We supply handling units to machine builders, who fit them into their own coating and gluing cells. They now ask for a three-axis linear module robot with a rotary wrist, to carry a spray gun or glue head past a workpiece.

1. Volume is 100 a year. Works cost is to stay under 3,500 euros each, without the control cabinet.
2. The tool weighs up to 3 kg, with its centre up to 100 mm ahead of its seat. Its foot is flat, 40 x 18 mm, with one M8 screw between two 4 mm pins 24 mm apart.
3. Travel: at least 800 mm along the bench, 450 mm up and 450 mm out. The tool turns at least 90 degrees each way about the vertical, and is set by hand from level to straight down.
4. Speeds: 200 mm/s along and out, 150 mm/s up, 150 degrees/s turning.
5. Measured from the centre line of the bench holes, the tool seat reaches 750 mm with the tool tilted up to 45 degrees. It draws back to within 450 mm for loading.
6. When the robot starts along the bench at 2 m/s2, fully reached out, the tool may swing 1.5 mm.
7. In every position, without the tool: 1,250 mm high, 1,850 mm along the bench, 2,000 mm across. Mass up to 65 kg.
8. Our benches have two rows of M6 clearance holes, 112 mm apart at a pitch of 200 mm, screwed from below.
9. It works in water-based mist and dust, two shifts a day for five years. It must be greased without opening it.
10. No more than 60 V DC on the robot. Nothing may drop when power fails. All cabinet plugs sit at one place and can't be swapped. The tool needs one valve lead and one sensor lead.
11. The maker is a general machine shop with sheet metal, welding, turning and machining. It buys castings, mouldings, profiles, plating and standard motion parts outside.

# The design

**What the reach does to everything behind it**

1. *Load cases.* I estimate 25 kg moving up and down and 45 kg along the bench. Fully out, arm, wrist and tool have a first moment of about 6 kg m about the column, so their weight gives 60 N m. Three cases decide most sizes: the 2 m/s2 start, a power failure, and the bench drive pushing at rated thrust while the arm, at its top, is blocked close to the column.

**An arm that clears the workpiece**

2. *Layout.* A floor module carries a column, and the whole arm slides through a carriage on the column.
   - A portal would be stiffer, but needs a second floor module and column, about 34 kg more. That breaks the 65 kg limit.
   - A fixed beam with a running carriage would always stand 750 mm out, over the loading place.
   - The sliding arm brings the level tool's seat from 902 mm back to 402 mm. The price is its tail, which then stands 846 mm out on the other side. The sweep is 1,749 mm.

3. *Travel.* The strokes are 920 mm along the floor (X), 500 mm up (Z) and 500 mm out (Y).

**Moving it without dropping it**

4. *Screws, not belts.* On a 40 mm pulley, 25 kg would load the lifting motor with 25 x 9.81 x 0.02 = 4.9 N m all the time, which calls for a gearbox. A ball screw with 10 mm lead needs 25 x 9.81 x 0.01 / 2π = 0.39 N m. Column and arm use 16 mm screws. The floor screw has 1,139 mm of thread and turns at 1,200 rpm at 200 mm/s. At 16 mm its safe whirling speed would be about 1,500 rpm, which a speed set wrongly could reach under little load, so it is 20 mm, good for about 1,980.

5. *Motors.* The cost aim rules out servos, so I take 86 mm steppers with encoders. I count on a quarter of the holding torque. For X: 6.8 / 4 x 2π / 0.01 x 0.9 = 960 N, against 45 x 2 = 90 N, about 300 N to spin up rotor and screw, and friction. Y and Z have 8.5 N m motors and 1,200 N; Z needs 245 N to hold its load. About half of these forces is left at top speed. The room allows motors in line with their screws, which saves belts and their housings.

6. *Brake.* A 2 N m spring-applied brake on the Z motor holds five times the 0.39 N m.

7. *Guides.* Each axis has two size 15 rails and four blocks, 102 mm apart along the rail. On the column's carriage the 60 N m puts 60 / 0.102 / 2 = 294 N on a block. Of the three cases the floor's blocks see most, when the arm is blocked: 960 x 0.704 / 0.102 / 2 = 3.3 kN, and 0.3 kN more from the arm's weight, against a rating of 11.4 kN. The rail's M4 screws are weaker than the blocks; whether they hold this is still to be worked out.

**Keeping mist off the screws**

8. *Sealing.* Bellows would add their folded length at both ends of each travel. Instead a steel strip, 82 mm wide, closes the 70 mm slot and lies on magnetic tape. Rollers lift it 11.5 mm through the carriage. At 0.15 mm thick and a 30 mm bend it sees 193,000 x 0.15 / 60 = 480 MPa. At 0.3 mm that would double, to about the yield of spring-hard 301.

9. *Grease.* Five nipples in the sides of each table feed the nut and the four blocks through drilled ways, with all covers on.

**A column that must not twist or tip**

10. *Profiles.* Bases and side covers are extruded. The floor base is 135 mm wide, so that the bench's 112 mm rows fall in its feet. Column and arm share a 120 mm section, 700 mm rails and one size of screw. In that section a 2 mm deck closes the floor to a box, which I estimate doubles the stiffness against twist of the open shape. Expected swing at the seat: 6 x 2 / 7,800 N m/rad x 0.9 m = 1.4 mm.

11. *Foot.* Four M8 join foot and back plate, only 8 mm from the plate's rear edge. With the arm blocked 653 mm up they would carry 960 x 0.653 / 0.008 / 4 = 19.6 kN each, more than their preload. Two gussets lengthen the lever to 50 mm and bring it down to 3.1 kN.

12. *Arm joint.* Two 10 mm plates join the carriages at their ears. The arm sits 10 mm above the column carriage's middle, so its sensors clear the floor chain by 13.6 mm at the bottom of the stroke.

**Turning and tilting the tool**

13. *Wrist.* A 1.9 N m stepper with a 10:1 planetary gearbox gives 10 N m. The tool's inertia is 3 x 0.312² = 0.29 kg m2, so 180 degrees/s takes about 0.1 s. The axis is vertical and needs no brake. It turns 100 degrees each way; a little further on, the swivel meets the arm's end.

14. *Shelf.* If Z pushes a plumb tool onto the bench at its 2,400 N peak, the three M6 holding the shelf take 2,400 x 0.0805 / 0.0065 / 3 = 9.9 kN each. They are class 12.9, with a proof load of 19.5 kN. The gearbox's bearings may give way first; their axial limit is still to be checked.

15. *Tilt.* A second motor would cost money and payload for a setting made by hand. An M6 bolt squeezes two bars against the swivel's lug. The tool needs 3 x 9.81 x 0.267 = 7.9 N m; I expect about 20 N m of friction.

**Cables that follow three slides**

16. Three drag chains take the cables past floor, column and arm. They end in a closed junction box beside the floor motor. Its ten round sockets all differ in size or pin count.

**Making it**

- Bases and covers: 6063-T6, extruded and sawn. The base's feet, rail seats, shoulders and ends are milled, because rails need truer faces than a die gives. One cover die per width serves both sides, with the bar turned end for end.
- Tables, end plates, bearing blocks and joining plates: milled 6061-T6. At 100 to 300 a year, patterns for castings that still need machining don't pay. One table and one motor plate serve all three axes.
- Strip guides: milled acetal; 600 a year don't repay a mould.
- Lids, clamps, flags and brackets: laser cut sheet, bent where needed. Tool bars: laser cut 6 mm plate.
- Bought: rails, screws, bearings, couplings, motors, gearbox, buffers, chains, sensors, sockets, glands.

**Assembly and service**

1. Screw the rails against their shoulders and run the blocks on.
2. Build the screw with its nut housing, fixed bearings and coupling half on the bench, and lower it in.
3. Fit saddle, shim and table. Tighten the nut housing last, with the carriage at the fixed block, so that it finds its screw.
4. Add end plates, covers, motor, strip and sensors.
5. Bolt down the floor module, then fit foot, column, arm and wrist.
6. Add tray, chains, box and cables; grease, test the stop circuit and home the axes.
7. For service, the coupling is reached under a four-screw lid, and a strip is changed by its end clamps and the carriage's end caps. The joining plates hide some of the end caps' screws on every axis, so they have to come off first.

**Check against the brief**

1. Cost: not costed, so the 3,500 euros aren't shown; parts and hours must be added up before release. Steppers, shared sections and common tables serve it.
2. Payload and tool seat: seat met, 40 x 18 mm with 2 mm rounded edges, and an M8 between two 4 mm holes 24 mm apart. Friction at the tilt hinge is to be tested, and so is the gearbox's shaft under the overhung tool.
3. Travel: met but for a plumb tool, with 920, 500 and 500 mm for 800, 450 and 450, 100 degrees each way for 90, and level to plumb. At the bottom a plumb seat is 13 mm above the bench, so there the tool's length shortens the stroke. With its centre 100 mm ahead, a plumb tool keeps at most 500 + 13 - 100 = 413 of the 450 mm: is that enough for the buyer? If not, the floor module must stand at least 37 mm higher, for which the height limit leaves room.
4. Speed: turning is met by rating, with 180 degrees/s against 150; the three slides are to be tested under load. At 60 V they would be rated for 250 mm/s along and out and 200 mm/s up. The 48 V supply of point 10 gives 250 x 48 / 60 = 200 mm/s along and out and 200 x 48 / 60 = 160 mm/s up, with next to nothing in hand. Ramps must taper near top speed.
5. Reach: met, 853 mm at 45 degrees of tilt, against 750; back to 402 mm, against 450.
6. Swing: missed by my estimate, and to be tested. I estimate 1.4 mm at the seat and 1.5 mm at the tool's centre from twist alone, so there is no margin, and bending comes on top. The slotted column is the soft part: its section must be made stiffer against twist, by an amount still to be worked out, and that costs mass.
7. Room: met, 1,123 of 1,250 mm high, 1,662 of 1,850 mm along (before cabinet plugs) and 1,749 of 2,000 mm across. Mass: about 57 of 65 kg, as the sum of the pieces, before the column is stiffened. To be weighed.
8. Bench holes: met, twelve M6 in rows 112 mm apart, at a pitch of 200 mm.
9. Greasing: met, with five nipples on each table. Life: met for the screws. Five years of 16-hour days at 16 turns/s make 1,700 million turns, and at 245 N the Z screw is good for (10,800 / 245)³ = 86,000 million. The other two make 20 turns/s, under less load. For guides, bearings, gearbox and cables it is still to be worked out. Sealing and the strip's fatigue life: to be tested. Motors, slot sensors and sockets stand outside the covers, and the junction box has no gasket: all need sealing against mist before release.
10. Brake: met, 2 N m against 0.39. Plugs: met, ten unlike sockets in one wall. Voltage: met with a 48 V supply; braking would lift 60 V above the limit. In the cabinet, on the drivers' side of the safety relay, a chopper switches in a 4 ohm resistor at 54 V. It takes 54² / 4 = 729 W, and the three slides, all braking at rated force from full speed, feed back at most 960 x 0.2 + 1,200 x 0.2 + 1,200 x 0.16 = 624 W. The wrist's 0.29 x 3.14² / 2 = 1.4 J lift its 36 V supply to 44 V, with a 4,700 µF capacitor across it. About half the force is left at 200 mm/s, the speed asked. The tool's two leads hang free until a tool is fitted, and must be clipped along the arm before it runs.

A clash still open: after an unbraked run into the lower buffers, a sensor under the arm presses the floor chain down by about 1.9 mm. The arm must sit higher on its joining plates by more than that. X stays off its buffers: from 200 mm/s it needs about 6.1 mm to stop and has 9.5, where 250 mm/s would take 9.6.

A hazard I don't accept: if the tool is driven onto something with the arm fully out, Z's 2,400 N would put 2,400 x 0.735 / 0.078 / 2 = 11.3 kN on a floor guide block, more than its rail's M4 screws hold. The controller must stop Z on a position error well before that, and hold a blocked X to its rated 960 N; both are to be tested. Software alone is too little here, for X too, whose peak is twice its rating: both drivers' currents must be capped so that neither axis, when blocked, can load a rail beyond what those screws hold. The caps are still to be worked out, and with them the blow of a running axis, the force left for lifting and the longer stopping distances. The model that follows has neither these caps nor the stiffer column nor the higher arm nor the sealing against mist yet, and all four must be in before it is released.

design.py (build123d, millimetres) builds the pieces and their assembly, and ends with product, the parts list, where each made piece names the folder of its shop programs. Its other words: bodies: what moves as one, the first standing still; joins: how the copies of a body hold; joints: a tree, each at 0 in the pose drawn; holds_by: the pair that keeps a setting, or hand, or load; stops: copies that meet at the end of a range; loops: pins that close a linkage; couples: gears, screws, belts and cables; cables: drawn only; order: each copy with the way it comes from, and how far; show: about six seconds of the product at work; stands: false if it is held, hung or bolted down; mounted: what a wall, door or bench holds; bends: pressed aside as the other moves; yearly: how many are made in a year; spec: the ratings, loads, sizes and flows of such a product; drives: what moves each axis; tools: tool points with their payload; unit: two parts of one bought reducer or screw. Part 1 of 4:

FILE: design.py
"""Cantilever linear-module robot: floor axis X, column Z, sliding arm Y, geared wrist R and a tool arm that is tilted by hand."""

import math
from collections import defaultdict
from functools import cache
from typing import NamedTuple

from build123d import *


# In a module x runs from the idle end to the motor, y across, and z from the underside to the cover strip.


class BallScrew(NamedTuple):
    d: float
    nut_d: float
    flange_d: float
    flats: float
    circle: float
    bolt: int


class Series(NamedTuple):
    name: str
    width: float
    height: float
    axis: float  # height of the ball screw
    gauge: float  # from the middle to each rail
    seam: float  # step in the base under the side cover
    wall_top: float
    port: tuple  # upper screws of the end plates
    idler_screws: float  # across the floating block
    screw_line: float  # height of the side covers' screws and of the sensors
    screw: BallScrew


class Motor(NamedTuple):
    name: str
    frame: float
    bolts: float
    bolt: int
    pilot: float
    flange: float
    flute: float
    shaft: float
    shaft_length: float
    front: float
    stack: float
    rear: float
    cap: float
    brake: float  # length of the brake under the cap


class Module(NamedTuple):
    name: str
    series: Series
    length: float  # of the base profile
    at: float  # where the carriage stands
    stroke: tuple  # ends 10 short of the buffers
    idler_at: float  # screws of the floating block
    rail: tuple  # start and length: from block to block
    mounts: tuple  # M6 holes in the underside
    sensor_sides: tuple  # near limit, home, far limit
    earth: tuple  # the earth screw in the +y wall
    motor: Motor


class Chain(NamedTuple):
    name: str
    pitch: float
    height: float
    width: float
    cheek: float
    bar: float
    radius: float
    links: int
    closed: bool


class Socket(NamedTuple):
    thread: int
    front: float
    back: float
    cup: float
    flange: float
    bore: float
    circle: float
    nut: float
    grams: tuple  # shell, insert and nut
    pins: int
    pin: float
    amps: int
    place: tuple  # column and row


class Gland(NamedTuple):
    thread: int
    length: float
    flats: float
    height: float
    nut: float
    nut_height: float
    bore: float  # of the seal, drawn tight on its cables
    grams: tuple  # gland and nut


SCREW_16 = BallScrew(d=16, nut_d=28, flange_d=48, flats=40, circle=38, bolt=5)  # DIN 69051 nut
SCREW_20 = BallScrew(d=20, nut_d=36, flange_d=58, flats=44, circle=47, bolt=6)  # DIN 69051 nut
WIDE = Series("Wide", width=135, height=65, axis=43.5, gauge=39, seam=30, wall_top=46, port=(61, 41), idler_screws=78, screw_line=42, screw=SCREW_20)
NARROW = Series("Narrow", width=120, height=68, axis=38.5, gauge=35, seam=24, wall_top=61, port=(54, 57), idler_screws=80, screw_line=40, screw=SCREW_16)
NEMA_34 = dict(frame=86, bolts=69.6, bolt=6, pilot=73, flange=10, flute=15, shaft=14, shaft_length=32)
NEMA_23 = dict(frame=57, bolts=47.14, bolt=4, pilot=38.1, flange=5, flute=9.5, shaft=8, shaft_length=21)
FLOOR_MOTOR = Motor("Floor motor", **NEMA_34, front=14, stack=68, rear=16, cap=12, brake=0)
ARM_MOTOR = Motor("Arm motor", **NEMA_34, front=14, stack=91, rear=16, cap=12, brake=0)
LIFT_MOTOR = Motor("Lift motor", **NEMA_34, front=22, stack=100, rear=18, cap=32, brake=19)
WRIST_MOTOR = Motor("Wrist motor", **NEMA_23, front=9, stack=57, rear=10, cap=17, brake=0)
FLOOR = Module("Floor", WIDE, length=1223, at=126, stroke=(126, 1046), idler_at=19, rail=(26, 1120), mounts=tuple(range(127, 1200, 200)), sensor_sides=(1, 1, -1), earth=(1198, 24), motor=FLOOR_MOTOR)
COLUMN = Module("Column", NARROW, length=820, at=453, stroke=(143, 643), idler_at=36, rail=(43, 700), mounts=tuple(range(50, 220, 52)), sensor_sides=(1, 1, 1), earth=(75, 18), motor=LIFT_MOTOR)
ARM = Module("Arm", NARROW, length=832, at=452, stroke=(155, 655), idler_at=48, rail=(55, COLUMN.rail[1]), mounts=tuple(range(50, 270, 52)), sensor_sides=(-1, -1, -1), earth=(48, 18), motor=ARM_MOTOR)
FLOOR_CHAIN = Chain("Floor chain", pitch=47, height=35, width=55, cheek=7, bar=5, radius=63, links=31, closed=False)
COLUMN_CHAIN = Chain("Column chain", pitch=38, height=26, width=49, cheek=5.5, bar=3, radius=55, links=25, closed=True)
ARM_CHAIN = Chain("Arm chain", pitch=36, height=26, width=49, cheek=5.5, bar=3, radius=48, links=26, closed=False)

# Metric screws; those without a lock nut or toothed washer go in with medium threadlocker, but for those in acetal
PITCH = {3: 0.5, 4: 0.7, 5: 0.8, 6: 1, 8: 1.25}
TAP_DRILL = {3: 2.5, 4: 3.3, 5: 4.2, 6: 5, 8: 6.8}
CLEARANCE = {3: 3.4, 4: 4.5, 5: 5.5, 6: 6.6, 8: 9}
COUNTERBORE = {4: 8, 5: 9.5, 6: 11}
COUNTERSINK = 2.24  # head of ISO 10642, in diameters
DRILL_POINT = 0.6  # of 118 degrees, in radii
LEAD_IN = 0.5
DOWEL, PRESS = 6, 0.02  # the hole that keeps a dowel is reamed this much under its size
SMALL_DOWEL, SMALL_DOWEL_LENGTH, REAM_ROOM = 4, 12, 0.6
DOWEL_FLOAT, DOWEL_PLAY = 1, 0.03  # along and across the slot that takes the second dowel of a pair

# Base profile and side covers
BELLY, BELLY_DEPTH = 65, 1  # recess between the feet
GROOVE_INSET, GROOVE_WIDTH, GROOVE_DEPTH = 11.5, 4, 1.5  # the mounting holes lie on these grooves
TRIM_LINE, TRIM_WIDTH, TRIM_DEPTH = 8, 2, 1
FLOOR_TOP, SEAT, WALL = 3, 12, 4
SHOULDER = 2.5  # the rails lie against it
SEAT_EDGE, SEAT_STOCK, END_STOCK = 47, 0.5, 1  # feet, rail seats, shoulders and both ends are milled
DECK, UNDERCUT = 2, 3.5  # in column and arm a deck closes the floor to a box against twist
HATCH = (370, 545, 105, 8.5)  # ends, width and corner of the gap in the tall walls' beads that lets the saddle in
END_DOWEL = (53, 7)  # reamed in a jig that sits on the rail seats and their shoulders
RIB = (34.5, 43.5, 2)  # thickens a tall wall where screws go in
LOW_PORT, PORT_BEAD = (44.5, 7), 4
DIE_RADIUS = 0.4
COVER_WALL, COVER_GAP, LIP, SLOT, CORNER = 2, 1.5, 3, 70, 2
LID_RIB = (48, 56, 4)  # thickens the top for the coupling cover's screws
COVER_FIRST, COVER_SECOND, COVER_PITCH = 38, 90, 102
MAGNET_AT, MAGNET_WIDTH, MAGNET_DEPTH = 38.5, 4, 1.5
END = 12  # end plates
LID_LENGTH, LID_WIDTH, LID_SCREWS = 56, 116, (42, 104)  # cover over the coupling
THIN, SHEET = 1, 2

# Cover strip
STRIP_WIDTH = 82
STRIP, STRIP_RISE, STRIP_BEND = 0.15, 11.5, 30
STRIP_SET = 3  # slots at the motor end take up the slack
STRIP_PLAY = 0.6  # under the rollers that lay it down; the magnets draw it home
CLAMP_WIDTH, CLAMP_SCREWS = 12, 60

# Size 15 profile rails
RAIL, RAIL_WAIST, RAIL_PITCH, RAIL_SINK = 15, 11, 60, 5.3
BLOCK_TOP, BLOCK_GAP, BLOCK_WIDTH, BLOCK_LENGTH, BLOCK_STEEL, BLOCK_HOLES, BLOCK_THREAD = 28, 4.3, 34, 61.4, 39.4, 26, 5
BLOCK_SPAN = 102

# Spindle
LEAD, NUT_LENGTH, NUT_FLANGE = 10, 57, 10
JOURNAL, JOURNAL_LENGTH, JOURNAL_THREAD, DRIVE_END, DRIVE_LENGTH, TAIL, TAIL_LENGTH = 12, 36, 14, 10, 15, 10, 11
BEARING_WIDTH, FIXED_BEARING, FLOATING_BEARING = 8, 28, 26  # 7001 and 6000
NIP = 0.4  # the fixed bearings stand out of their block, so that the retainer clamps them
TAIL_PRESS = 0.01  # m5 seat of the floating bearing
CLIP_GROOVE = 9.6  # DIN 471
TAIL_ROOM_D, TAIL_ROOM = 24, 2  # recess for the screw's tail in the floor module's idle end plate
FIXED_INSET, FIXED_LENGTH, FIXED_SCREWS = 72, 32, 16
FLOATING_FACE, FLOATING_HEEL, FLOATING_ROOM = 6, 16, 1  # before and behind the block's screws; the heel or the end plate takes the buffers' push
SUPPORT_PLAY = 0.02  # each side, over the milled shoulders
SUPPORT_WIDTH, SUPPORT_FOOT, SUPPORT_SCREWS, SUPPORT_THROAT, SUPPORT_ARCH = 92, 15, 80, 24, 4.5
RETAINER, RETAINER_SCREWS = (40, 40, 6), (26, 26)  # the screws stand close round the outer ring
SPACER_D, SPACER_BORE, SPACER_LENGTH, LOCK_NUT_D, LOCK_NUT_LENGTH = 16, 12.1, 7.5, 22, 8
COUPLING_D, HUB_LENGTH, COUPLING_AT = 30, 14, 36.5  # the coupling starts this far from the screw's shoulder
# A pair of buffers (700 N/mm) takes an axis at full speed (4 J) and rated thrust in 5.5 mm; the guide blocks leave it 9.3
BUFFER_D, BUFFER_LENGTH, BUFFER_AT, BUFFER_STUD = 15, 20, (26.5, 48), 8
KEY, KEY_SEAT, KEY_ROOF, MOTOR_KEY, MOTOR_KEY_AT = 5, 4, 9.3, 12, 24.5  # DIN 6885 on a 14 mm shaft
SCREW_KEY, SCREW_KEY_SEAT, SCREW_KEY_ROOF, SCREW_KEY_LENGTH = 3, 3.2, 6.4, 10  # DIN 6885 on the 10 mm drive end
MOTOR_PLATE, SPIGOT_D, SPIGOT_PLAY, SPIGOT, PLATE_THROAT, PILOT_DEPTH, PLATE_SCREWS = 12, 38, 0.06, 3, 33, 2.5, (54, 26)
MOTOR_SEAM, CAP_SCREW, CAP_DISC = 0.4, 4.6, (36, 0.6)  # edge break at the bells; screw heads and round recess in a motor's cap

# Carriage; z counts from the table's underside
CARRIAGE_LENGTH, TABLE_WIDTH, TABLE_HEIGHT, TABLE_GAP = 224, 118, 19, 1
TABLE_LENGTH, TABLE_TOP, TABLE_STEP, CHANNEL, WEB, WEB_LENGTH = 148, 124, 10, 84, 9, 71
TABLE_ROWS, TABLE_HOLES = 102, (-49, -32, 32, 49)
GUIDE_HEIGHT, GUIDE_WALL, GUIDE_RELIEF, GUIDE_SCREW, NOSE_SCREW = 16, 7, 4, (68, 52), (30, 8.5)  # the relief clears the strip clamp's screws
CUTTER_CORNER = 3.5  # inside corners, for a 6 mm cutter
ROLLER_D, ROLLER_LENGTH, ROLLER_CHAMFER, ROLLER_BORE, PIN, PIN_LENGTH = 10, CHANNEL - 0.6, 2, 4.2, 4, 28
LIFT_ROLLER = (41, STRIP_RISE - TABLE_GAP - ROLLER_D / 2)
PRESS_ROLLER = (86, STRIP + STRIP_PLAY - TABLE_GAP + ROLLER_D / 2)
SADDLE_LENGTH, NECK, WING, WINDOW, SADDLE_SCREWS = 142, 66, 7.5, 40, (56, 50)
RIDGE = 3  # under the saddle: the reference edge for the blocks of the left rail
HOUSING_LENGTH, HOUSING_WIDTH, HOUSING_AT, HOUSING_SCREWS = 22, 62, -3, 49
SHIM = 0.5  # over the nut housing; picked from 0.3 to 0.7 in steps of 0.05, to bring the nut to its bearings' height
# Five nipples in each table: one for the ball nut and one for each guide block
GREASE_WAY, BLOCK_FEED, NUT_FEED, FEED_GROOVE = 2.8, (24, 30), (16, 28), (3, 1.5)
PORT_RING, PORT_SEAT = (2, 1.5), 1.2  # bore and cord of the O-ring on a guide block's top port, and its height when squeezed
PORT_COLLAR, PORT_GAP = 7, 0.1  # a collar on the end cap walls the O-ring in, up to this gap under the saddle
NIPPLE_THREAD, NIPPLE_LENGTH, NIPPLE_FLATS, NIPPLE_HEAD, PLUG_LENGTH = 4, 5, 5, 2.5, 4
FLAG_LENGTH, FLAG_SCREWS, FLAG_SCREW_Z, FLAG_KNEE = 24, 14, 13.5, 9.5
SENSOR_EARS, SENSOR_BASE, SENSOR_THICK, SENSOR_WIDE, SENSOR_SLOT = 19, 3, 7, 13.4, 5
SENSOR_TAIL, SENSOR_THROAT, SENSOR_TIP, HOME_AT = 5, 10, 19, 16
# This far past the stroke a limit sensor trips, 9.5 before the buffers. From top speed X brakes in 6.1 mm, Y in 4.6 and Z, falling, in 4
OVERRUN = 0.5

# Column foot and the joint between column and arm
PLATE = 10
FOOT_WIDTH, FOOT_LENGTH, COLUMN_FRONT = 122, 138, 62
BACK_PLATE, BACK_HEIGHT = 16, 227
BACK_SCREWS, BACK_LAND = (-38, -12, 12, 38), (64.4, 0.8)  # the land lies in the column's recess
GUSSET_AT, GUSSET_REACH, GUSSET_HEIGHT, GUSSET_TIP, GUSSET_NOTCH = 37.5, 42, 92, 16, (14, 24)  # the tow bracket passes through the notch
GUSSET_SCREWS, GUSSET_DOWEL, GUSSET_TOE = (34, 78), 61, 24
ADAPTER_WIDTH, ADAPTER_HEIGHT, ADAPTER_CORNER, EAR_SCREWS, TAB_HEIGHT = 172, 120, 8, (152, 90), 24
ARM_RISE = 10  # of the arm over the column's carriage: with Z on its buffers, the sensors under the arm clear the floor chain
FOOT_Z = WIDE.height + TABLE_GAP + TABLE_HEIGHT
COLUMN_Z = FOOT_Z + PLATE
COLUMN_BACK = COLUMN_FRONT + NARROW.height
ADAPTER_Y = COLUMN_FRONT - TABLE_GAP - TABLE_HEIGHT
ARM_TABLE_Y = ADAPTER_Y - 2 * PLATE
ARM_FRONT = ARM_TABLE_Y - TABLE_HEIGHT - TABLE_GAP - NARROW.height
ARM_Z = COLUMN_Z + COLUMN.at + ARM_RISE
ARM_TOP, ARM_UNDER = ARM_Z + NARROW.width / 2, ARM_Z - NARROW.width / 2

# Wrist
WRIST_OUT, SHELF_RISE = 35, 3
SHELF_LENGTH, SHELF_WIDTH, SHELF, SHELF_THROAT = 65, 64, 12, 27
SHELF_SCREWS, SHELF_DOWELS, SHELF_ROW = (-17, 0, 17), (-8.5, 8.5), 6.5  # three M6 of class 12.9 hold Z's peak thrust on the tool
GEAR_SQUARE, GEAR_FLANGE, GEAR_NECK, GEAR_RING_D, GEAR_RING, GEAR_SEAM, GEAR_HEAD_SQUARE, GEAR_HEAD = 60, 9, 21, 66, 33, 18, 58, 28
GEAR_PILOT, GEAR_CIRCLE, GEAR_SHAFT, GEAR_SHOULDER, GEAR_SHAFT_END, GEAR_KEY, GEAR_KEY_AT = 50, 70, 14, 5, 35, 20, 22  # size 60 output
SUN_D, PLANET_D, GEAR_FACE, GEAR_AT = 6, 24, 14, 31  # pitch circles
GEAR_RATIO = 2 + 2 * PLANET_D / SUN_D
GEAR_LENGTH = GEAR_NECK + GEAR_RING + GEAR_HEAD
SUN_COLLAR, SUN_SCREW = 28, (-10, 12 - GEAR_LENGTH)
GEAR_PLUG, GEAR_PLUG_AT = 3.5, 44  # grease plug in the ring
SWIVEL_BACK, SWIVEL_WIDTH, SWIVEL_PLATE, SWIVEL_NOSE, HUB_D, HUB_HEIGHT, LUG_D, HINGE = 21, 40, 15, 3, 25, 32, 31, (45.5, -34)
SWIVEL_RECESS, SWIVEL_WEB, END_WASHER_D, END_WASHER = 22, 5, 20, 4  # the washer holds the swivel on its shaft
TIE_HOLE = (16, 3, 4)  # place, size and depth of the small hole beside the hub
WRIST_SENSOR_AT, WRIST_SENSOR_SCREWS = 43, (7, -9)
WRIST_FLAG_FOOT, WRIST_FLAG_LEG, WRIST_FLAG_DROP = (-20, 8), 11, 26
WRIST_FLAG_SCREWS, WRIST_FLAG_STEM, WRIST_BLADE = (-14, -1), 8, 13
WRIST_SECTOR = (28, 106)  # the blade darkens the sensor from home to past the rear end of the swing, so the way home is always known
TILT, BAR, BAR_WIDTH, EYE_D, POST_PITCH, POST_D, TOOL_POST_D = 33, 6, 20, 32, 52, 10, 18
BAR_LENGTH = 3 * POST_PITCH
TOOL_FACE, TOOL_DOWELS = 11, 24  # the tool's flat seat stands 1 beyond the bars, with an M8 between two 4 H7 holes
TOOL_POST_TAIL, TOOL_POST_PIN = 19, 13  # a pin into each bar keeps the post from turning
TILT_RANGE = (-77, 172)  # below level: from the stop pin round to the arm's underside
TILT_STOP = 24  # from the hinge along the rear bar, whose edge meets the pin
WRIST_SWING = 100  # further on, the swivel meets the arm's end
WASHER, SMALL_WASHER = 1.6, 0.8  # ISO 7089 M6 and M4
WRIST = Vector(ARM.at + WRIST_OUT, ARM_FRONT + NARROW.height / 2, ARM_Z + SHELF_RISE)

# Chains and their brackets
TONGUE, TONGUE_HOLE, TONGUE_SCREWS, CHAIN_PIN = 21, 13, 20, 6
TOOTH, TOOTH_LENGTH, TOOTH_THICK, TIE_WIDTH = 8, 5, 1.5, 2.5  # strain relief at each chain end
BUNDLE_R, BUNDLE_AT, BUNDLE_ASIDE = 8.7, 10, 10  # a bundle's outside, its height over a tongue and its place in the floor chain
BRACKET = 4  # sheet of the four chain brackets
TRAY_LEFT, TRAY_LENGTH, TRAY_WIDTH, TRAY_FRONT, TRAY_BACK, TRAY_SHEET, TRAY_CORNER = -404, 817, 56, 37, 22, THIN, 8
TRAY_TIES, TRAY_TIE_Z = (25, 699), 30
TRAY_SCREWS = (21, 778)
UPRIGHT_X, UPRIGHT_WIDTH, UPRIGHT_FOOT, UPRIGHT_REACH = -14, 43, 621, 86
UPRIGHT_SCREWS, UPRIGHT_SCREW_Z = 28, 632
CROSS_ENDS, CROSS_HEIGHT, CROSS_Z, CROSS_SLOT = (-155, 12), 31, 712, (-137, -78)
FLOOR_CHAIN_X, FLOOR_CHAIN_FIXED, FLOOR_CHAIN_MOVING = -112.5, 1140, 140
COLUMN_CHAIN_X, COLUMN_CHAIN_FIXED = -115, 267
COLUMN_CHAIN_FRONT = ARM_TABLE_Y + BRACKET + COLUMN_CHAIN.height / 2
COLUMN_CHAIN_BACK = COLUMN_CHAIN_FRONT + 2 * COLUMN_CHAIN.radius
COLUMN_CHAIN_MOVING = CROSS_Z + COLUMN_CHAIN.height / 2 + TONGUE_HOLE
ARM_CHAIN_FIXED, ARM_CHAIN_MOVING, ARM_CHAIN_TOP = 315, -27, 760
ARM_CHAIN_Y, ARM_CHAIN_Z = ARM_FRONT + TRAY_WIDTH / 2, ARM_TOP + TRAY_SHEET + ARM_CHAIN.height / 2
TOW_ENDS, TOW_REACH, TOW_FOOT, TOW_SCREWS, TOW_SCREW_Z = (-140, -15), 36, 1, (-51, -25), 9  # pulls the floor chain
TOW_NECK = (-70, 21)  # from here on only its leg, this high, runs behind the back plate
ANCHOR_Z, ANCHOR_HEIGHT, ANCHOR_SCREWS = 249, 46, 32  # holds the column chain
FLOOR_SHEET, FLOOR_BEND, FLOOR_ENDS, FLOOR_EDGE, FLOOR_LIFT, FLOOR_LEG = 3, 4, (1160, 1350), -144, 3, 31  # the bracket under the floor chain's end and the junction box
FLOOR_SCREWS = ((1172, 24), (1222, 24))
CLINCH = {2.5: (4.2, 6.3, 1.5), 3: (4.2, 6.3, 1.5), 4: (5.4, 7.9, 2)}  # clinch nuts: hole, diameter and height
CLIP_LENGTH, CLIP_WIDTH, CLIP_HEIGHT = 14, 24, 9  # adhesive cable clip
PALM, PALM_D, BARREL_D, BARREL, BARREL_END, TOOTHED_WASHER = 1.6, 8, 4.2, 7, 14, 0.5  # ring terminal for 2.5 mm2

# Junction box beside the floor motor
BOX_LENGTH, BOX_DEPTH, BOX_HEIGHT, BOX_FLANGE, BOX_PLAY = 150, 100, 70, 17, 0.2
BOX = Vector(-151, 1355, FLOOR_LIFT + FLOOR_SHEET)  # middle of its underside
BOX_SCREWS, BOX_COVER_SCREWS = ((18, -22), (62, -22)), (110, 79)
PANEL_PLAY = 0.2  # round sockets and glands
SOCKET_PITCH, SOCKET_ROWS = 28, (21, 49)
GX12 = dict(thread=12, front=9.5, back=6.5, cup=3.5, flange=15, bore=9.6, circle=5.4, nut=14, grams=(5.2, 0.6, 1))
GX16 = dict(thread=16, front=11.5, back=7.5, cup=4.5, flange=19, bore=13.2, circle=7.6, nut=18, grams=(9.6, 1.2, 1.4))
GX20 = dict(thread=20, front=13, back=8.5, cup=5, flange=24, bore=17, circle=11, nut=23, grams=(14.9, 2.4, 2.4))
SOCKETS = {  # no two are alike, so that each plug fits its own socket only
    "X power": Socket(**GX20, pins=4, pin=2, amps=10, place=(2, 1)),
    "Y power": Socket(**GX20, pins=5, pin=2, amps=7, place=(-2, 1)),
    "Z power": Socket(**GX20, pins=6, pin=1.5, amps=7, place=(0, 1)),
    "R power": Socket(**GX16, pins=4, pin=1.5, amps=5, place=(-2, 0)),
    "X encoder": Socket(**GX12, pins=6, pin=0.9, amps=3, place=(1, 1)),
    "Y encoder": Socket(**GX12, pins=7, pin=0.8, amps=3, place=(-1, 1)),
    "Z encoder": Socket(**GX16, pins=6, pin=1, amps=5, place=(2, 0)),
    "R encoder": Socket(**GX16, pins=7, pin=1, amps=5, place=(0, 0)),
    "Base sensor": Socket(**GX16, pins=8, pin=1, amps=5, place=(1, 0)),
    "Arm sensor": Socket(**GX20, pins=8, pin=1.5, amps=5, place=(-1, 0)),
}
GLAND_PITCH, GLAND_DOME = 1.5, 0.64  # the dome starts at this share of the height
GLAND_12 = Gland(12, length=8, flats=15, height=21, nut=18, nut_height=5, bore=6.5, grams=(4, 1))
GLAND_20 = Gland(20, length=9, flats=25, height=27, nut=26, nut_height=6, bore=11, grams=(13, 2))
GLAND_32 = Gland(32, length=10, flats=36, height=35, nut=41, nut_height=7, bore=2 * BUNDLE_R, grams=(32, 5))
GLANDS = {"arm": (GLAND_32, -38, 30), "column": (GLAND_32, 13, 30), "floor motor": (GLAND_20, 56, 45), "floor sensors": (GLAND_12, 56, 16)}  # size, x and z
POLES, POLE_PITCH, POLE_LENGTH, POLE_HEIGHT, POLE_AXIS, POLE_TUBE, POLE_BORE = 8, 8, 16.5, 6.4, 3.4, 4.4, 2.8  # terminal strip for 2.5 mm2
POLE_TOWER, POLE_TOWER_D, POLE_SCREWS, TERMINAL_SCREWS = 13, 6.1, 8.4, 48
TERMINALS = {"Arm sensor": (-35, 3), "Base sensor": (35, 3)}

PX, PY, PZ, NX, NY, NZ = (1, 0, 0), (0, 1, 0), (0, 0, 1), (-1, 0, 0), (0, -1, 0), (0, 0, -1)
UP = (Align.CENTER, Align.CENTER, Align.MIN)
DOWN = (Align.CENTER, Align.CENTER, Align.MAX)
SIDES = (-1, 1)
HANDS = ((1, "left"), (-1, "right"))


# Sketches and holes

class Holes(NamedTuple):
    """Like holes in one face. kind: drilled, tapped, counterbored, countersunk (size: the screw's), reamed, bored or slotted."""
    name: str
    kind: str
    size: float
    points: list
    normal: tuple
    depth: float
    blind: bool = False
    sink: float = 0
    reach: float = 0  # of the drill in a blind hole that ends in its point
    along: tuple = PX  # the long way of a slot


def on(point, normal):
    return Location(Plane(point, z_dir=normal))


def square(a, b):
    return [(i * a / 2, j * b / 2) for i, j in ((-1, -1), (1, -1), (1, 1), (-1, 1))]


def rectangle(x0, x1, y0, y1, radius=0):
    return [(x0, y0, radius), (x1, y0, radius), (x1, y1, radius), (x0, y1, radius)]


def mirrored(half):
    """A whole outline from its right half, given from the bottom up."""
    return half + [(-x, y, radius) for x, y, radius in reversed(half)]


def outline(corners):
    """A sketch through corners (x, y, radius)."""
    if sum(a[0] * b[1] - b[0] * a[1] for a, b in zip(corners, corners[1:] + corners[:1])) < 0:
        corners = corners[::-1]
    with BuildSketch() as face:
        Polygon(*[c[:2] for c in corners], align=None)
        for radius in sorted({c[2] for c in corners} - {0}):
            spots = [c[:2] for c in corners if c[2] == radius]
            fillet([v for v in face.vertices() if any(math.dist((v.X, v.Y), p) < 1e-4 for p in spots)], radius)
    return face.sketch


def bend_radii(line, thickness, radius):
    """The inside radius at each point of a line: one thickness, unless one is given for all bends, or one for each."""
    return [0, *radius, 0] if isinstance(radius, tuple) else [radius or thickness] * len(line)


def folded(line, thickness, radii=None):
    """The section of a bent sheet about its middle line."""
    points = [Vector(p) for p in line]
    ways = [(b - a).normalized() for a, b in zip(points, points[1:])]
    left, right = [], []
    for point, before, after, radius in zip(points, ways[:1] + ways, ways + ways[-1:], bend_radii(line, thickness, radii)):
        across = Vector(PZ).cross(before + after) * (thickness / 2 / (1 + before.dot(after)))
        turn = before.cross(after).Z
        for side, corners in ((1, left), (-1, right)):
            corner = point + across * side
            corners.append((corner.X, corner.Y, 0 if abs(turn) < 1e-9 else radius if turn * side > 0 else radius + thickness))
    return outline(right + left[::-1])


def drill_depth(holes):
    """Of a blind hole that is tapped or reamed."""
    return holes.reach or holes.depth + (2.5 * PITCH[holes.size] if holes.kind == "tapped" else REAM_ROOM)


def cut(holes):
    """Cuts a set of holes in the piece that is being built."""
    r, depth = holes.size / 2, holes.depth
    if holes.kind == "tapped" and holes.blind:
        core = TAP_DRILL[holes.size] / 2
        wall = [(r, 0), (r, -depth), (core, -depth), (core, -drill_depth(holes))]
    elif holes.kind == "counterbored":
        head, shank = COUNTERBORE[holes.size] / 2, CLEARANCE[holes.size] / 2
        wall = [(head, 0), (head, -holes.sink), (shank, -holes.sink), (shank, -depth)]
    elif holes.kind == "countersunk":
        head, shank = COUNTERSINK * r, CLEARANCE[holes.size] / 2
        wall = [(head, 0), (shank, shank - head), (shank, -depth)]
    elif holes.kind == "reamed" and holes.blind and not holes.reach:
        wall = [(r + LEAD_IN, 0), (r, -LEAD_IN), (r, -depth), (r - 0.1, -depth), (r - 0.1, -drill_depth(holes))]
    elif holes.kind in ("reamed", "bored"):
        wall = [(r + LEAD_IN, 0), (r, -LEAD_IN), (r, -depth)]
    else:
        wall = [(r, 0), (r, -depth)]
    with BuildPart(mode=Mode.PRIVATE) as tool:
        with BuildSketch(Plane.XZ):
            Polygon((0, wall[-1][1] - DRILL_POINT * wall[-1][0] * bool(holes.reach)), *wall[::-1], (0, 0), align=None)
        revolve(axis=Axis.Z)
    with Locations(*[on(point, holes.normal) for point in holes.points]):
        add(tool.part, mode=Mode.SUBTRACT)


def cut_both_ends(hole):
    cut(hole)
    cut(hole._replace(points=[-Vector(hole.points[0])], normal=NZ))


def cut_slot(slot):
    with BuildPart(mode=Mode.PRIVATE) as tool:
        with BuildSketch():
            SlotCenterToCenter(DOWEL_FLOAT, slot.size)
        extrude(amount=-slot.depth)
        with BuildSketch():
            SlotCenterToCenter(DOWEL_FLOAT, slot.size + 2 * LEAD_IN)
        extrude(amount=-LEAD_IN, taper=45)
    with Locations(Plane(slot.points[0], x_dir=slot.along, z_dir=slot.normal)):
        add(tool.part, mode=Mode.SUBTRACT)


def drill(table):
    for holes in table.values():
        (cut_slot if holes.kind == "slotted" else cut)(holes)


def dowel_pair(name, size, points, normal, depth, blind=False):
    """Takes two dowels: one in a reamed hole, the other in a slot that points at it."""
    along = tuple((Vector(points[1]) - Vector(points[0])).normalized())
    return (Holes(name, "reamed", size, points[:1], normal, depth, blind),
            Holes(f"{name} slot", "slotted", size + DOWEL_PLAY, points[1:], normal, depth, blind, along=along))


def hole_table(*sets):
    return {holes.name: holes for holes in sets if holes.points}


# Places along a module

def motor_end(m):
    return END + m.length


def fixed_at(m):
    return motor_end(m) - FIXED_INSET


def tail_at(m):
    return m.idler_at + FLOATING_FACE - FLOATING_ROOM


def thread_length(m):
    return fixed_at(m) - tail_at(m)


def clamps_at(m):
    return CLAMP_WIDTH / 2, motor_end(m) - LID_LENGTH - 1 - CLAMP_WIDTH / 2


def sensors_at(m):
    """Place and side of the near limit, home and far limit sensor."""
    trip = FLAG_LENGTH / 2 + OVERRUN
    return list(zip((m.stroke[0] - trip, m.stroke[0] + HOME_AT, m.stroke[1] + trip), m.sensor_sides))


def rail_holes(length):
    count = int((length - 12) // RAIL_PITCH) + 1
    return [length / 2 + (k - (count - 1) / 2) * RAIL_PITCH for k in range(count)]


def cover_screws(m):
    return [COVER_FIRST, *range(COVER_SECOND, motor_end(m) - 20, COVER_PITCH)]


def sensor_screws(m, side):
    return [x + k * SENSOR_EARS / 2 for x, s in sensors_at(m) if s == side for k in SIDES]


def tray_holes():
    """In the tray's floor: its own screws, then those of the chain."""
    chain = ARM_CHAIN_FIXED + ARM_CHAIN.height / 2 + TONGUE_HOLE - TRAY_LEFT
    return [(x, (TRAY_WIDTH + k * TONGUE_SCREWS) / 2) for x in (*TRAY_SCREWS, chain) for k in SIDES]


def bracket_screws(m):
    """Places on a module's +y side for the chain tray or the floor bracket"""
    if m == ARM:
        return [(ARM.at - TRAY_LEFT - x, z) for x, z in tray_holes()]
    return FLOOR_SCREWS if m == FLOOR else ()


# Module body

def floor_room(s):
    """Right half of the room between the rails, up to the shoulder."""
    rail = s.gauge - RAIL / 2
    return [(rail + UNDERCUT, FLOOR_TOP, 2), (rail + UNDERCUT, SEAT - SHOULDER, 2), (rail - SHOULDER, SEAT - SHOULDER, 1)]


def base_voids(s):
    roof = (s.gauge - RAIL / 2 - SHOULDER, SEAT + SHOULDER - DECK, 1)
    return [mirrored(floor_room(s) + [roof])] * (s == NARROW)


def base_section(s, stock=0):
    """As it leaves the die, the profile has stock on its feet, its rail seats and their shoulders."""
    half, r = s.width / 2, DIE_RADIUS
    groove, wall, rail = half - GROOVE_INSET, half - COVER_WALL, s.gauge - RAIL / 2
    bead = (s.port[0] - PORT_BEAD, s.port[1] - PORT_BEAD)
    low, high = TRIM_LINE - TRIM_WIDTH / 2, TRIM_LINE + TRIM_WIDTH / 2
    underside = [(BELLY / 2, BELLY_DEPTH, r), (BELLY / 2, -stock, stock), (groove - GROOVE_WIDTH / 2, -stock, stock), (groove - GROOVE_WIDTH / 2, GROOVE_DEPTH, r),
                 (groove + GROOVE_WIDTH / 2, GROOVE_DEPTH, r), (groove + GROOVE_WIDTH / 2, -stock, stock), (half, -stock, stock)]
    outside = [(half, low), (half - TRIM_DEPTH, low), (half - TRIM_DEPTH, high), (half, high), (half, s.seam), (wall, s.seam), (wall, s.wall_top)]
    face = half - WALL
    rib = [(face, RIB[1]), (face - RIB[2], RIB[1]), (face - RIB[2], RIB[0]), (face, RIB[0])] * (s == NARROW)
    inside = [(bead[0], s.wall_top), bead, (face, bead[1]), *rib, (face, SEAT)]
    seat = [(SEAT_EDGE, SEAT, 0), (SEAT_EDGE, SEAT + stock, 0)] * bool(stock) + [(rail + stock, SEAT + stock, 0), (rail + stock, SEAT + SHOULDER, stock)]
    trough = [(rail - SHOULDER, SEAT + SHOULDER, r), *floor_room(s)[::-1]] * (s == WIDE)
    return mirrored(underside + [(*p, r) for p in outside + inside] + seat + trough)


def base_holes(m):
    s = m.series
    half, wall = s.width / 2, s.width / 2 - COVER_WALL
    supports = [(m.idler_at, s.idler_screws)] + [(fixed_at(m) + k * FIXED_SCREWS / 2, SUPPORT_SCREWS) for k in SIDES]
    ports = [(k * y, z) for y, z in (LOW_PORT, s.port) for k in SIDES]
    side_depth = WALL if s == NARROW else wall - s.port[0] + PORT_BEAD
    return hole_table(
        Holes("rails", "tapped", 4, [(m.rail[0] + x, k * s.gauge, SEAT) for k in SIDES for x in rail_holes(m.rail[1])[::k]], PZ, 7.5, blind=True),
        Holes("supports", "tapped", 5, [(x, k * span / 2, SEAT) for x, span in supports for k in SIDES], PZ, SEAT),
        Holes("mounts", "tapped", 6, [(x, k * (half - GROOVE_INSET), SEAT) for k in SIDES for x in m.mounts[::k]], PZ, SEAT),
        Holes("centre holes", "drilled", 5, [(x, 0, FLOOR_TOP) for x in (m.mounts[0], m.mounts[-1]) if m == ARM], PZ, FLOOR_TOP - BELLY_DEPTH),
        Holes("left side", "tapped", 3, [(x, wall, s.screw_line) for x in cover_screws(m) + sensor_screws(m, 1)], PY, side_depth),
        Holes("right side", "tapped", 3, [(x, -wall, s.screw_line) for x in cover_screws(m) + sensor_screws(m, -1)], NY, side_depth),
        Holes("bracket", "tapped", 4, [(x, half if z < s.seam else wall, z) for x, z in bracket_screws(m)], PY, WALL),
        Holes("earth", "tapped", 4, [(m.earth[0], half, m.earth[1])], PY, WALL),  # its thread is left bare
        Holes("idle end", "tapped", 4, [(END, *p) for p in ports], NX, 10, blind=True),
        Holes("motor end", "tapped", 4, [(motor_end(m), *p) for p in ports], PX, 10, blind=True),
        Holes("dowels", "reamed", SMALL_DOWEL - PRESS, [(motor_end(m), k * END_DOWEL[0], END_DOWEL[1]) for k in SIDES], PX, 8, blind=True, reach=8))


HATCH_OUTLINE = rectangle(HATCH[0], HATCH[1], -HATCH[2] / 2, HATCH[2] / 2, HATCH[3])


def make_base(m):
    with BuildPart() as base:
        with BuildSketch(Plane.YZ.offset(END)):
            add(outline(base_section(m.series)))
            for void in base_voids(m.series):
                add(outline(void), mode=Mode.SUBTRACT)
        extrude(amount=m.length)
        if m.series == NARROW:
            with BuildSketch(Plane.XY.offset(NARROW.wall_top)):
                add(outline(HATCH_OUTLINE))
            extrude(amount=-2 * PORT_BEAD, mode=Mode.SUBTRACT)
        drill(base_holes(m))
    return base.part


def cover_section(s, side):
    half, top, r = s.width / 2, s.height, DIE_RADIUS
    inner, outer = MAGNET_AT - MAGNET_WIDTH / 2, MAGNET_AT + MAGNET_WIDTH / 2
    thin, thick, step = top - COVER_WALL, top - LID_RIB[2], outer + MAGNET_DEPTH
    rib = [(LID_RIB[0], thin, r), (LID_RIB[0], thick, r)] + [(LID_RIB[1], thick, r), (LID_RIB[1], thin, r)] * (s == WIDE)
    corners = [(half - COVER_WALL, s.seam + COVER_GAP, r), (half, s.seam + COVER_GAP, r), (half, top, CORNER),
               (outer, top, r), (outer, top - MAGNET_DEPTH, r), (inner, top - MAGNET_DEPTH, r), (inner, top, r),
               (SLOT / 2, top, r), (SLOT / 2, top - LIP, r), (step, top - LIP, r), (step, thin, r), *rib, (half - COVER_WALL, rib[-1][1], 1)]
    return [(side * y, z, radius) for y, z, radius in corners][::side]


def cover_holes(m, side):
    s = m.series
    y, normal = side * s.width / 2, (0, side, 0)
    lid = motor_end(m) - LID_LENGTH / 2
    return hole_table(
        Holes("screws", "countersunk", 3, [(x, y, s.screw_line) for x in cover_screws(m)], normal, COVER_WALL),
        Holes("sensors", "drilled", CLEARANCE[3], [(x, y, s.screw_line) for x in sensor_screws(m, side)], normal, COVER_WALL),
        Holes("tray", "drilled", CLEARANCE[4], [(x, y, z) for x, z in bracket_screws(m) if side > 0 and z > s.seam], normal, COVER_WALL),
        Holes("lid", "tapped", 4, [(lid + k * LID_SCREWS[0] / 2, side * LID_SCREWS[1] / 2, s.height) for k in SIDES], PZ, LID_RIB[2]))


def make_side_cover(m, side):
    with BuildPart() as cover:
        with BuildSketch(Plane.YZ.offset(END)):
            add(outline(cover_section(m.series, side)))
        extrude(amount=m.length)
        drill(cover_holes(m, side))
    return cover.part


def end_plate_outline(s):
    return rectangle(-s.width / 2, s.width / 2, 0, s.height, CORNER)


def end_plate_holes(s, kind):
    """An end plate lies with its inner face on z = 0 and the module's underside on y = 0. kind: idle, wrist or motor."""
    table = hole_table(Holes("screws", "counterbored", 4, [(k * x, y, END) for x, y in (LOW_PORT, s.port) for k in SIDES], PZ, END, sink=4.4))
    if kind == "motor":
        return table | hole_table(
            Holes("spigot", "bored", SPIGOT_D, [(0, s.axis, END)], PZ, END),
            *dowel_pair("dowel", SMALL_DOWEL, [(k * END_DOWEL[0], END_DOWEL[1], 0) for k in SIDES], NZ, END),  # they centre the motor on its screw
            Holes("motor plate", "tapped", 5, [(x, s.axis + y, END) for x, y in square(*PLATE_SCREWS)], PZ, END))
    shelf = lambda places, z: [(SHELF_ROW - SHELF_RISE, s.height / 2 + y, z) for y in places if kind == "wrist"]
    return table | hole_table(
        Holes("strip clamp", "tapped", 4, [(k * CLAMP_SCREWS / 2, s.height, END - CLAMP_WIDTH / 2) for k in SIDES], PY, 9, blind=True),
        Holes("tail room", "drilled", TAIL_ROOM_D, [(0, s.axis, 0)] * (s == WIDE), NZ, TAIL_ROOM, blind=True),
        Holes("shelf", "counterbored", 6, shelf(SHELF_SCREWS, 0), NZ, END, sink=6),
        Holes("shelf dowels", "reamed", SMALL_DOWEL - PRESS, shelf(SHELF_DOWELS, END), PZ, 6.5, blind=True))


@cache
def make_end_plate(s, kind):
    with BuildPart() as plate:
        with BuildSketch():
            add(outline(end_plate_outline(s)))
        extrude(amount=END)
        drill(end_plate_holes(s, kind))
    return plate.part


MOTOR_PLATE_OUTLINE = [(x, y, CORNER) for x, y in square(NEMA_34["frame"], NEMA_34["frame"])]
MOTOR_PLATE_HOLES = hole_table(
    Holes("pilot", "bored", NEMA_34["pilot"], [(0, 0, MOTOR_PLATE)], PZ, PILOT_DEPTH, blind=True),  # NEMA 34
    Holes("throat", "bored", PLATE_THROAT, [(0, 0, MOTOR_PLATE - PILOT_DEPTH)], PZ, MOTOR_PLATE - PILOT_DEPTH + SPIGOT),
    Holes("motor", "tapped", 6, [(x, y, MOTOR_PLATE) for x, y in square(NEMA_34["bolts"], NEMA_34["bolts"])], PZ, MOTOR_PLATE),  # NEMA 34
    Holes("screws", "counterbored", 5, [(x, y, MOTOR_PLATE - PILOT_DEPTH) for x, y in square(*PLATE_SCREWS)], PZ, MOTOR_PLATE - PILOT_DEPTH, sink=5.5))


@cache
def make_motor_plate():
    with BuildPart() as plate:
        with BuildSketch():
            add(outline(MOTOR_PLATE_OUTLINE))
        extrude(amount=MOTOR_PLATE)
        Cylinder((SPIGOT_D - SPIGOT_PLAY) / 2, SPIGOT, align=DOWN)
        chamfer(plate.edges().sort_by(Axis.Z)[0], LEAD_IN)
        drill(MOTOR_PLATE_HOLES)
    return plate.part


@cache
def make_coupling_cover():
    with BuildPart() as cover:
        with BuildSketch():
            RectangleRounded(LID_LENGTH, LID_WIDTH, CORNER)
            with GridLocations(*LID_SCREWS, 2, 2):
                Circle(CLEARANCE[4] / 2, mode=Mode.SUBTRACT)
        extrude(amount=THIN)
    return cover.part


def strip_line(m):
    """The strip lies on the side covers, and climbs over the rollers inside the carriage. The hump is elastic, and travels with the carriage."""
    run = PRESS_ROLLER[0] - LIFT_ROLLER[0]
    drop = 2 * STRIP_BEND + STRIP - STRIP_RISE
    slope = math.asin((2 * STRIP_BEND + STRIP) / math.hypot(run, drop)) - math.atan2(drop, run)
    lead = (STRIP_BEND + STRIP / 2) * math.tan(slope / 2)
    foot, crest, z = PRESS_ROLLER[0] - lead, LIFT_ROLLER[0] + lead, STRIP / 2
    return [(0, z), (m.at - foot, z), (m.at - crest, z + STRIP_RISE), (m.at + crest, z + STRIP_RISE), (m.at + foot, z), (clamps_at(m)[1] + CLAMP_WIDTH / 2, z)]


def make_cover_strip(m):
    with BuildPart() as strip:
        with BuildSketch(Plane.XZ):
            add(folded(strip_line(m), STRIP, STRIP_BEND))
        extrude(amount=STRIP_WIDTH / 2, both=True)
        with Locations(*[(clamps_at(m)[0], k * CLAMP_SCREWS / 2) for k in SIDES]):
            Hole(CLEARANCE[4] / 2)
        with BuildSketch(), Locations(*[(clamps_at(m)[1], k * CLAMP_SCREWS / 2) for k in SIDES]):
            SlotCenterToCenter(STRIP_SET, CLEARANCE[4])
        extrude(amount=STRIP, mode=Mode.SUBTRACT)
    return strip.part


@cache
def make_strip_clamp():
    with BuildPart() as clamp:
        with BuildSketch():
            RectangleRounded(CLAMP_WIDTH, STRIP_WIDTH, 1)
            with GridLocations(1, CLAMP_SCREWS, 1, 2):
                Circle(CLEARANCE[4] / 2, mode=Mode.SUBTRACT)
        extrude(amount=SHEET)
    return clamp.part


# Screw supports: z runs toward the motor, and y counts from the module's underside

def support_outline(s, top, span=SUPPORT_SCREWS):
    inner, neck, foot = s.gauge - RAIL / 2 + SUPPORT_PLAY, span / 2 - CLEARANCE[5], SEAT + SUPPORT_FOOT
    return mirrored([(inner, SEAT + SHOULDER + SUPPORT_ARCH, SUPPORT_ARCH), (inner, SEAT, LEAD_IN), (SUPPORT_WIDTH / 2, SEAT, LEAD_IN),
                     (SUPPORT_WIDTH / 2, foot, LEAD_IN), (neck, foot, 0), (neck, top, LEAD_IN)])


def support_screws(span, rows):
    return Holes("screws", "drilled", CLEARANCE[5], [(k * span / 2, SEAT + SUPPORT_FOOT, z) for k in SIDES for z in rows], PY, SUPPORT_FOOT)


def buffer_holes(z, normal):
    return Holes("buffers", "tapped", 4, [(k * BUFFER_AT[0], BUFFER_AT[1], z) for k in SIDES], normal, BUFFER_STUD + 1.2, blind=True)


def fixed_block_holes(s):
    face, clamp = FIXED_LENGTH / 2 - NIP, clamps_at(ARM)[1] - fixed_at(ARM)
    return hole_table(
        Holes("bearings", "bored", FIXED_BEARING, [(0, s.axis, face)], PZ, 2 * BEARING_WIDTH - NIP, blind=True),  # H7 for two 7001
        Holes("throat", "drilled", SUPPORT_THROAT, [(0, s.axis, face)], PZ, FIXED_LENGTH - NIP),
        Holes("retainer", "tapped", 4, [(x, s.axis + y, face) for x, y in square(*RETAINER_SCREWS)], PZ, 11.5, blind=True),
        buffer_holes(-FIXED_LENGTH / 2, NZ),
        Holes("strip clamp", "tapped", 4, [(k * CLAMP_SCREWS / 2, s.height, clamp) for k in SIDES], PY, 9, blind=True),
        support_screws(SUPPORT_SCREWS, (-FIXED_SCREWS / 2, FIXED_SCREWS / 2)))


@cache
def make_fixed_block(s):
    with BuildPart() as block:
        with BuildSketch(Plane.XY.offset(-FIXED_LENGTH / 2)):
            add(outline(support_outline(s, s.height)))
        extrude(amount=FIXED_LENGTH - NIP)
        drill(fixed_block_holes(s))
    return block.part


def floating_length(s):
    """In the floor module the block lies against the end plate."""
    return FLOATING_FACE + (FLOOR.idler_at - END if s == WIDE else FLOATING_HEEL)


def floating_outline(s):
    return support_outline(s, s.axis + FLOATING_BEARING / 2 + WALL, s.idler_screws)


def floating_block_holes(s):
    return hole_table(
        Holes("bearing", "bored", FLOATING_BEARING, [(0, s.axis, FLOATING_FACE)], PZ, floating_length(s)),  # H7 for a 6000, free to slide
        buffer_holes(FLOATING_FACE, PZ),
        support_screws(s.idler_screws, (0,)))


@cache
def make_floating_block(s):
    with BuildPart() as block:
        with BuildSketch(Plane.XY.offset(FLOATING_FACE)):
            add(outline(floating_outline(s)))
        extrude(amount=-floating_length(s))
        drill(floating_block_holes(s))
    return block.part


@cache
def make_bearing_retainer():
    with BuildPart() as retainer:
        with BuildSketch():
            RectangleRounded(*RETAINER[:2], 5)
            Circle(SUPPORT_THROAT / 2, mode=Mode.SUBTRACT)
            with GridLocations(*RETAINER_SCREWS, 2, 2):
                Circle(CLEARANCE[4] / 2, mode=Mode.SUBTRACT)
        extrude(amount=RETAINER[2])
    return retainer.part


@cache
def make_bearing_spacer():
    with BuildPart() as spacer:
        Cylinder(SPACER_D / 2, SPACER_LENGTH, align=UP)
        Hole(SPACER_BORE / 2)
    return spacer.part


# Carriage

def tunnel(s):
    """Half width of the way for the ball nut through the saddle."""
    return s.screw.nut_d / 2 + 1.5


def saddle_height(s):
    return s.height + TABLE_GAP - SEAT - BLOCK_TOP


def ridge_edge(s):
    return s.gauge - BLOCK_WIDTH / 2


def block_feeds(y, z):
    return [(k * BLOCK_FEED[0], y, z) for k in SIDES]


def saddle_holes(s):
    top, edge = saddle_height(s), s.gauge + BLOCK_WIDTH / 2
    along = sorted(i * BLOCK_SPAN / 2 + j * BLOCK_HOLES / 2 for i in SIDES for j in SIDES)
    return hole_table(
        Holes("outer block screws", "drilled", CLEARANCE[4], [(x, k * (s.gauge + BLOCK_HOLES / 2), WING) for k in SIDES for x in along[::k]], PZ, WING),
        Holes("inner block screws", "counterbored", 4, [(x, k * (s.gauge - BLOCK_HOLES / 2), top) for k in SIDES for x in along[::k]], PZ, top, sink=top - WING),
        Holes("table", "tapped", 6, [(x, y, top) for x, y in square(*SADDLE_SCREWS)], PZ, 13, blind=True),
        Holes("grease inlets", "drilled", GREASE_WAY, [p for k in SIDES for p in block_feeds(k * BLOCK_FEED[1], top)], PZ, top - WING / 2 + LEAD_IN, blind=True),
        Holes("grease outlets", "drilled", PORT_RING[0], [p for k in SIDES for p in block_feeds(k * s.gauge, 0)], NZ, WING / 2 + LEAD_IN, blind=True),
        *[Holes(f"{hand} plugs", "tapped", 3, block_feeds(k * edge, WING / 2), (0, k, 0), PLUG_LENGTH + 1, blind=True, reach=edge - BLOCK_FEED[1] + LEAD_IN) for k, hand in HANDS])


@cache
def make_saddle(s):
    top = saddle_height(s)
    with BuildPart() as saddle:
        Box(SADDLE_LENGTH, 2 * s.gauge + BLOCK_WIDTH, WING, align=UP)
        Box(SADDLE_LENGTH, NECK, top, align=UP)
        with BuildSketch():
            add(outline(rectangle(-SADDLE_LENGTH / 2, SADDLE_LENGTH / 2, tunnel(s), ridge_edge(s))))
        extrude(amount=-RIDGE)
        Box(SADDLE_LENGTH, 2 * tunnel(s), s.axis + tunnel(s) - SEAT - BLOCK_TOP, align=UP, mode=Mode.SUBTRACT)
        with Locations((0, 0, WING)):
            Box(WINDOW, NECK, top, align=UP, mode=Mode.SUBTRACT)
        with BuildSketch():  # the nut housing hangs through this window
            RectangleRounded(WINDOW, NECK, CUTTER_CORNER)
        extrude(amount=WING, both=True, mode=Mode.SUBTRACT)
        drill(saddle_holes(s))
    return saddle.part


def housing_top(s):
    return s.height + TABLE_GAP - SHIM - s.axis

def housing_outline(s):
    top, low, half = housing_top(s), s.screw.flats / 2 + 1, HOUSING_WIDTH / 2
    bevel = round(s.screw.flange_d / math.sqrt(2)) + 1  # the lower corners clear the rails
    return mirrored([(bevel - low, -low, 1), (half, half - bevel, 1), (half, top, LEAD_IN)])


def nut_bolts(screw):
    return [(screw.circle / 2 * math.cos(math.radians(a)), screw.circle / 2 * math.sin(math.radians(a))) for a in (0, 45, 135, 180, 225, 315)]


NUT_PORT = NUT_FEED[0] - HOUSING_AT  # from the nut's flange


def housing_holes(s):
    top = housing_top(s)
    return hole_table(
        Holes("nut", "bored", s.screw.nut_d, [(0, 0, 0)], NZ, HOUSING_LENGTH),  # H7 for a DIN 69051 nut
        Holes("flange", "tapped", s.screw.bolt, [(x, y, 0) for x, y in nut_bolts(s.screw)], NZ, 12, blind=True),
        Holes("table", "tapped", 6, [(k * HOUSING_SCREWS / 2, top, HOUSING_LENGTH / 2) for k in SIDES], PY, 14.5, blind=True),
        Holes("grease", "drilled", GREASE_WAY, [(0, top, NUT_PORT)], PY, top - s.screw.nut_d / 2 + 1))


@cache
def make_nut_housing(s):
    with BuildPart() as housing:
        with BuildSketch():
            add(outline(housing_outline(s)))
        extrude(amount=HOUSING_LENGTH)
        drill(housing_holes(s))
        with BuildSketch(Plane.XZ.offset(-housing_top(s))), Locations((NUT_FEED[1] / 2, NUT_PORT)):  # grease groove, closed by the shim
            SlotCenterToCenter(NUT_FEED[1], FEED_GROOVE[0])
        extrude(amount=FEED_GROOVE[1], mode=Mode.SUBTRACT)
    return housing.part


@cache
def make_nut_shim():
    with BuildPart() as shim:
        with BuildSketch():
            with Locations((HOUSING_AT + HOUSING_LENGTH / 2, 0)):
                RectangleRounded(HOUSING_LENGTH, HOUSING_WIDTH, 1)
                with GridLocations(1, HOUSING_SCREWS, 1, 2):
                    Circle(CLEARANCE[6] / 2, mode=Mode.SUBTRACT)
            with Locations(NUT_FEED):
                Circle(FEED_GROOVE[0] / 2, mode=Mode.SUBTRACT)
        extrude(amount=SHIM)
    return shim.part


def table_pattern(z):
    return [(x, k * TABLE_ROWS / 2, z) for k in SIDES for x in TABLE_HOLES[::k]]


def table_dowels(z):
    return [(0, k * TABLE_ROWS / 2, z) for k in SIDES]


def table_holes():
    half, bar = TABLE_WIDTH / 2, (TABLE_WIDTH - CHANNEL) / 2
    return hole_table(
        Holes("load", "tapped", 6, table_pattern(TABLE_HEIGHT), PZ, TABLE_HEIGHT),
        Holes("load dowels", "reamed", DOWEL - PRESS, table_dowels(TABLE_HEIGHT), PZ, TABLE_HEIGHT),
        Holes("saddle", "countersunk", 6, [(x, y, WEB) for x, y in square(*SADDLE_SCREWS)], PZ, WEB),  # the four cones centre the table on the saddle
        Holes("housing", "counterbored", 6, [(HOUSING_AT + HOUSING_LENGTH / 2, k * HOUSING_SCREWS / 2, WEB) for k in SIDES], PZ, WEB, sink=6.1),  # they let the housing find its screw
        Holes("grease outlets", "drilled", GREASE_WAY, [(*NUT_FEED, 0), *[p for k in SIDES for p in block_feeds(k * BLOCK_FEED[1], 0)]], NZ, WEB / 2 + LEAD_IN, blind=True),
        Holes("nut nipple", "tapped", NIPPLE_THREAD, [(NUT_FEED[0], half, WEB / 2)], PY, NIPPLE_LENGTH + 2, blind=True, reach=half - NUT_FEED[1] + LEAD_IN),
        *[Holes(f"{hand} nipples", "tapped", NIPPLE_THREAD, block_feeds(k * half, WEB / 2), (0, k, 0), NIPPLE_LENGTH + 2, blind=True, reach=half - BLOCK_FEED[1] + LEAD_IN) for k, hand in HANDS],
        Holes("strip guides", "tapped", 3, [(2 * x, 2 * y, TABLE_STEP) for x, y in square(*GUIDE_SCREW)], PZ, TABLE_STEP),
        Holes("left pins", "reamed", PIN - PRESS, [(k * LIFT_ROLLER[0], half, LIFT_ROLLER[1]) for k in SIDES], PY, bar),
        Holes("right pins", "reamed", PIN - PRESS, [(k * LIFT_ROLLER[0], -half, LIFT_ROLLER[1]) for k in SIDES], NY, bar),
        Holes("left flag", "tapped", 3, [(k * FLAG_SCREWS / 2, half, FLAG_SCREW_Z) for k in SIDES], PY, 6, blind=True),
        Holes("right flag", "tapped", 3, [(k * FLAG_SCREWS / 2, -half, FLAG_SCREW_Z) for k in SIDES], NY, 6, blind=True))


@cache
def make_table():
    with BuildPart() as table:
        Box(TABLE_LENGTH, TABLE_WIDTH, TABLE_STEP, align=UP)
        Box(TABLE_TOP, TABLE_WIDTH, TABLE_HEIGHT, align=UP)
        with Locations((0, 0, WEB)):  # the strip runs between the two mounting bars
            Box(TABLE_LENGTH, CHANNEL, TABLE_HEIGHT, align=UP, mode=Mode.SUBTRACT)
        with BuildSketch():  # bays for the lifting rollers
            with GridLocations(2 * WEB_LENGTH, 1, 2, 1):
                RectangleRounded(WEB_LENGTH, CHANNEL, CUTTER_CORNER)
        extrude(amount=WEB, mode=Mode.SUBTRACT)
        drill(table_holes())
    return table.part


GUIDE_START, GUIDE_END = TABLE_TOP / 2 + 0.5, CARRIAGE_LENGTH / 2 - THIN


def guide_holes():
    half, bar = TABLE_WIDTH / 2, (TABLE_WIDTH - CHANNEL) / 2
    return hole_table(
        Holes("screws", "drilled", CLEARANCE[3], [(GUIDE_SCREW[0], k * GUIDE_SCREW[1], GUIDE_HEIGHT) for k in SIDES], PZ, GUIDE_HEIGHT - TABLE_STEP),
        Holes("nose", "tapped", 3, [(GUIDE_END, k * NOSE_SCREW[0], NOSE_SCREW[1]) for k in SIDES], PX, GUIDE_WALL),
        Holes("left pin", "reamed", PIN, [(PRESS_ROLLER[0], half, PRESS_ROLLER[1])], PY, bar),
        Holes("right pin", "reamed", PIN, [(PRESS_ROLLER[0], -half, PRESS_ROLLER[1])], NY, bar))


@cache
def make_strip_guide():
    """The carriage's end cap: a frame that holds the roller which lays the strip down."""
    with BuildPart() as guide:
        with BuildSketch(Plane.XZ):
            Polygon((TABLE_LENGTH / 2, 0), (GUIDE_END, 0), (GUIDE_END, GUIDE_HEIGHT - THIN), (GUIDE_END - THIN, GUIDE_HEIGHT),
                    (GUIDE_START, GUIDE_HEIGHT), (GUIDE_START, TABLE_STEP), (TABLE_LENGTH / 2, TABLE_STEP), align=None)
        extrude(amount=TABLE_WIDTH / 2, both=True)
        with BuildSketch():
            RectangleRounded(2 * (GUIDE_END - GUIDE_WALL), CHANNEL, CUTTER_CORNER)
        extrude(amount=GUIDE_HEIGHT, mode=Mode.SUBTRACT)
        Box(CARRIAGE_LENGTH, CHANNEL, GUIDE_RELIEF, align=UP, mode=Mode.SUBTRACT)
        drill(guide_holes())
    return guide.part


GUIDE_COVER_LINE = [(GUIDE_START, GUIDE_HEIGHT + THIN / 2), (GUIDE_END + THIN / 2, GUIDE_HEIGHT + THIN / 2), (GUIDE_END + THIN / 2, GUIDE_RELIEF)]


@cache
def make_guide_cover():
    holes = guide_holes()
    with BuildPart() as cover:
        with BuildSketch(Plane.XZ):
            add(folded(GUIDE_COVER_LINE, THIN))
        extrude(amount=TABLE_WIDTH / 2, both=True)
        with Locations(*holes["screws"].points, *[on(p, PX) for p in holes["nose"].points]):
            Hole(CLEARANCE[3] / 2, THIN)
    return cover.part


ROLLER_HOLE = Holes("pin", "drilled", ROLLER_BORE, [(0, 0, ROLLER_LENGTH / 2)], PZ, ROLLER_LENGTH / 2)


@cache
def make_strip_roller():  # bored through: with its pins driven inward it lifts out
    with BuildPart() as roller:
        Cylinder(ROLLER_D / 2, ROLLER_LENGTH)
        chamfer(roller.edges().filter_by(GeomType.CIRCLE), ROLLER_CHAMFER)
        cut_both_ends(ROLLER_HOLE)
    return roller.part


def flag_line(s):
    root, blade = (TABLE_WIDTH + THIN) / 2, (s.width + SENSOR_WIDE) / 2
    tip = s.screw_line + SENSOR_THROAT + 2 - s.height - TABLE_GAP
    return [(root, TABLE_HEIGHT - 1), (root, FLAG_KNEE), (blade, FLAG_KNEE + root - blade), (blade, tip)]
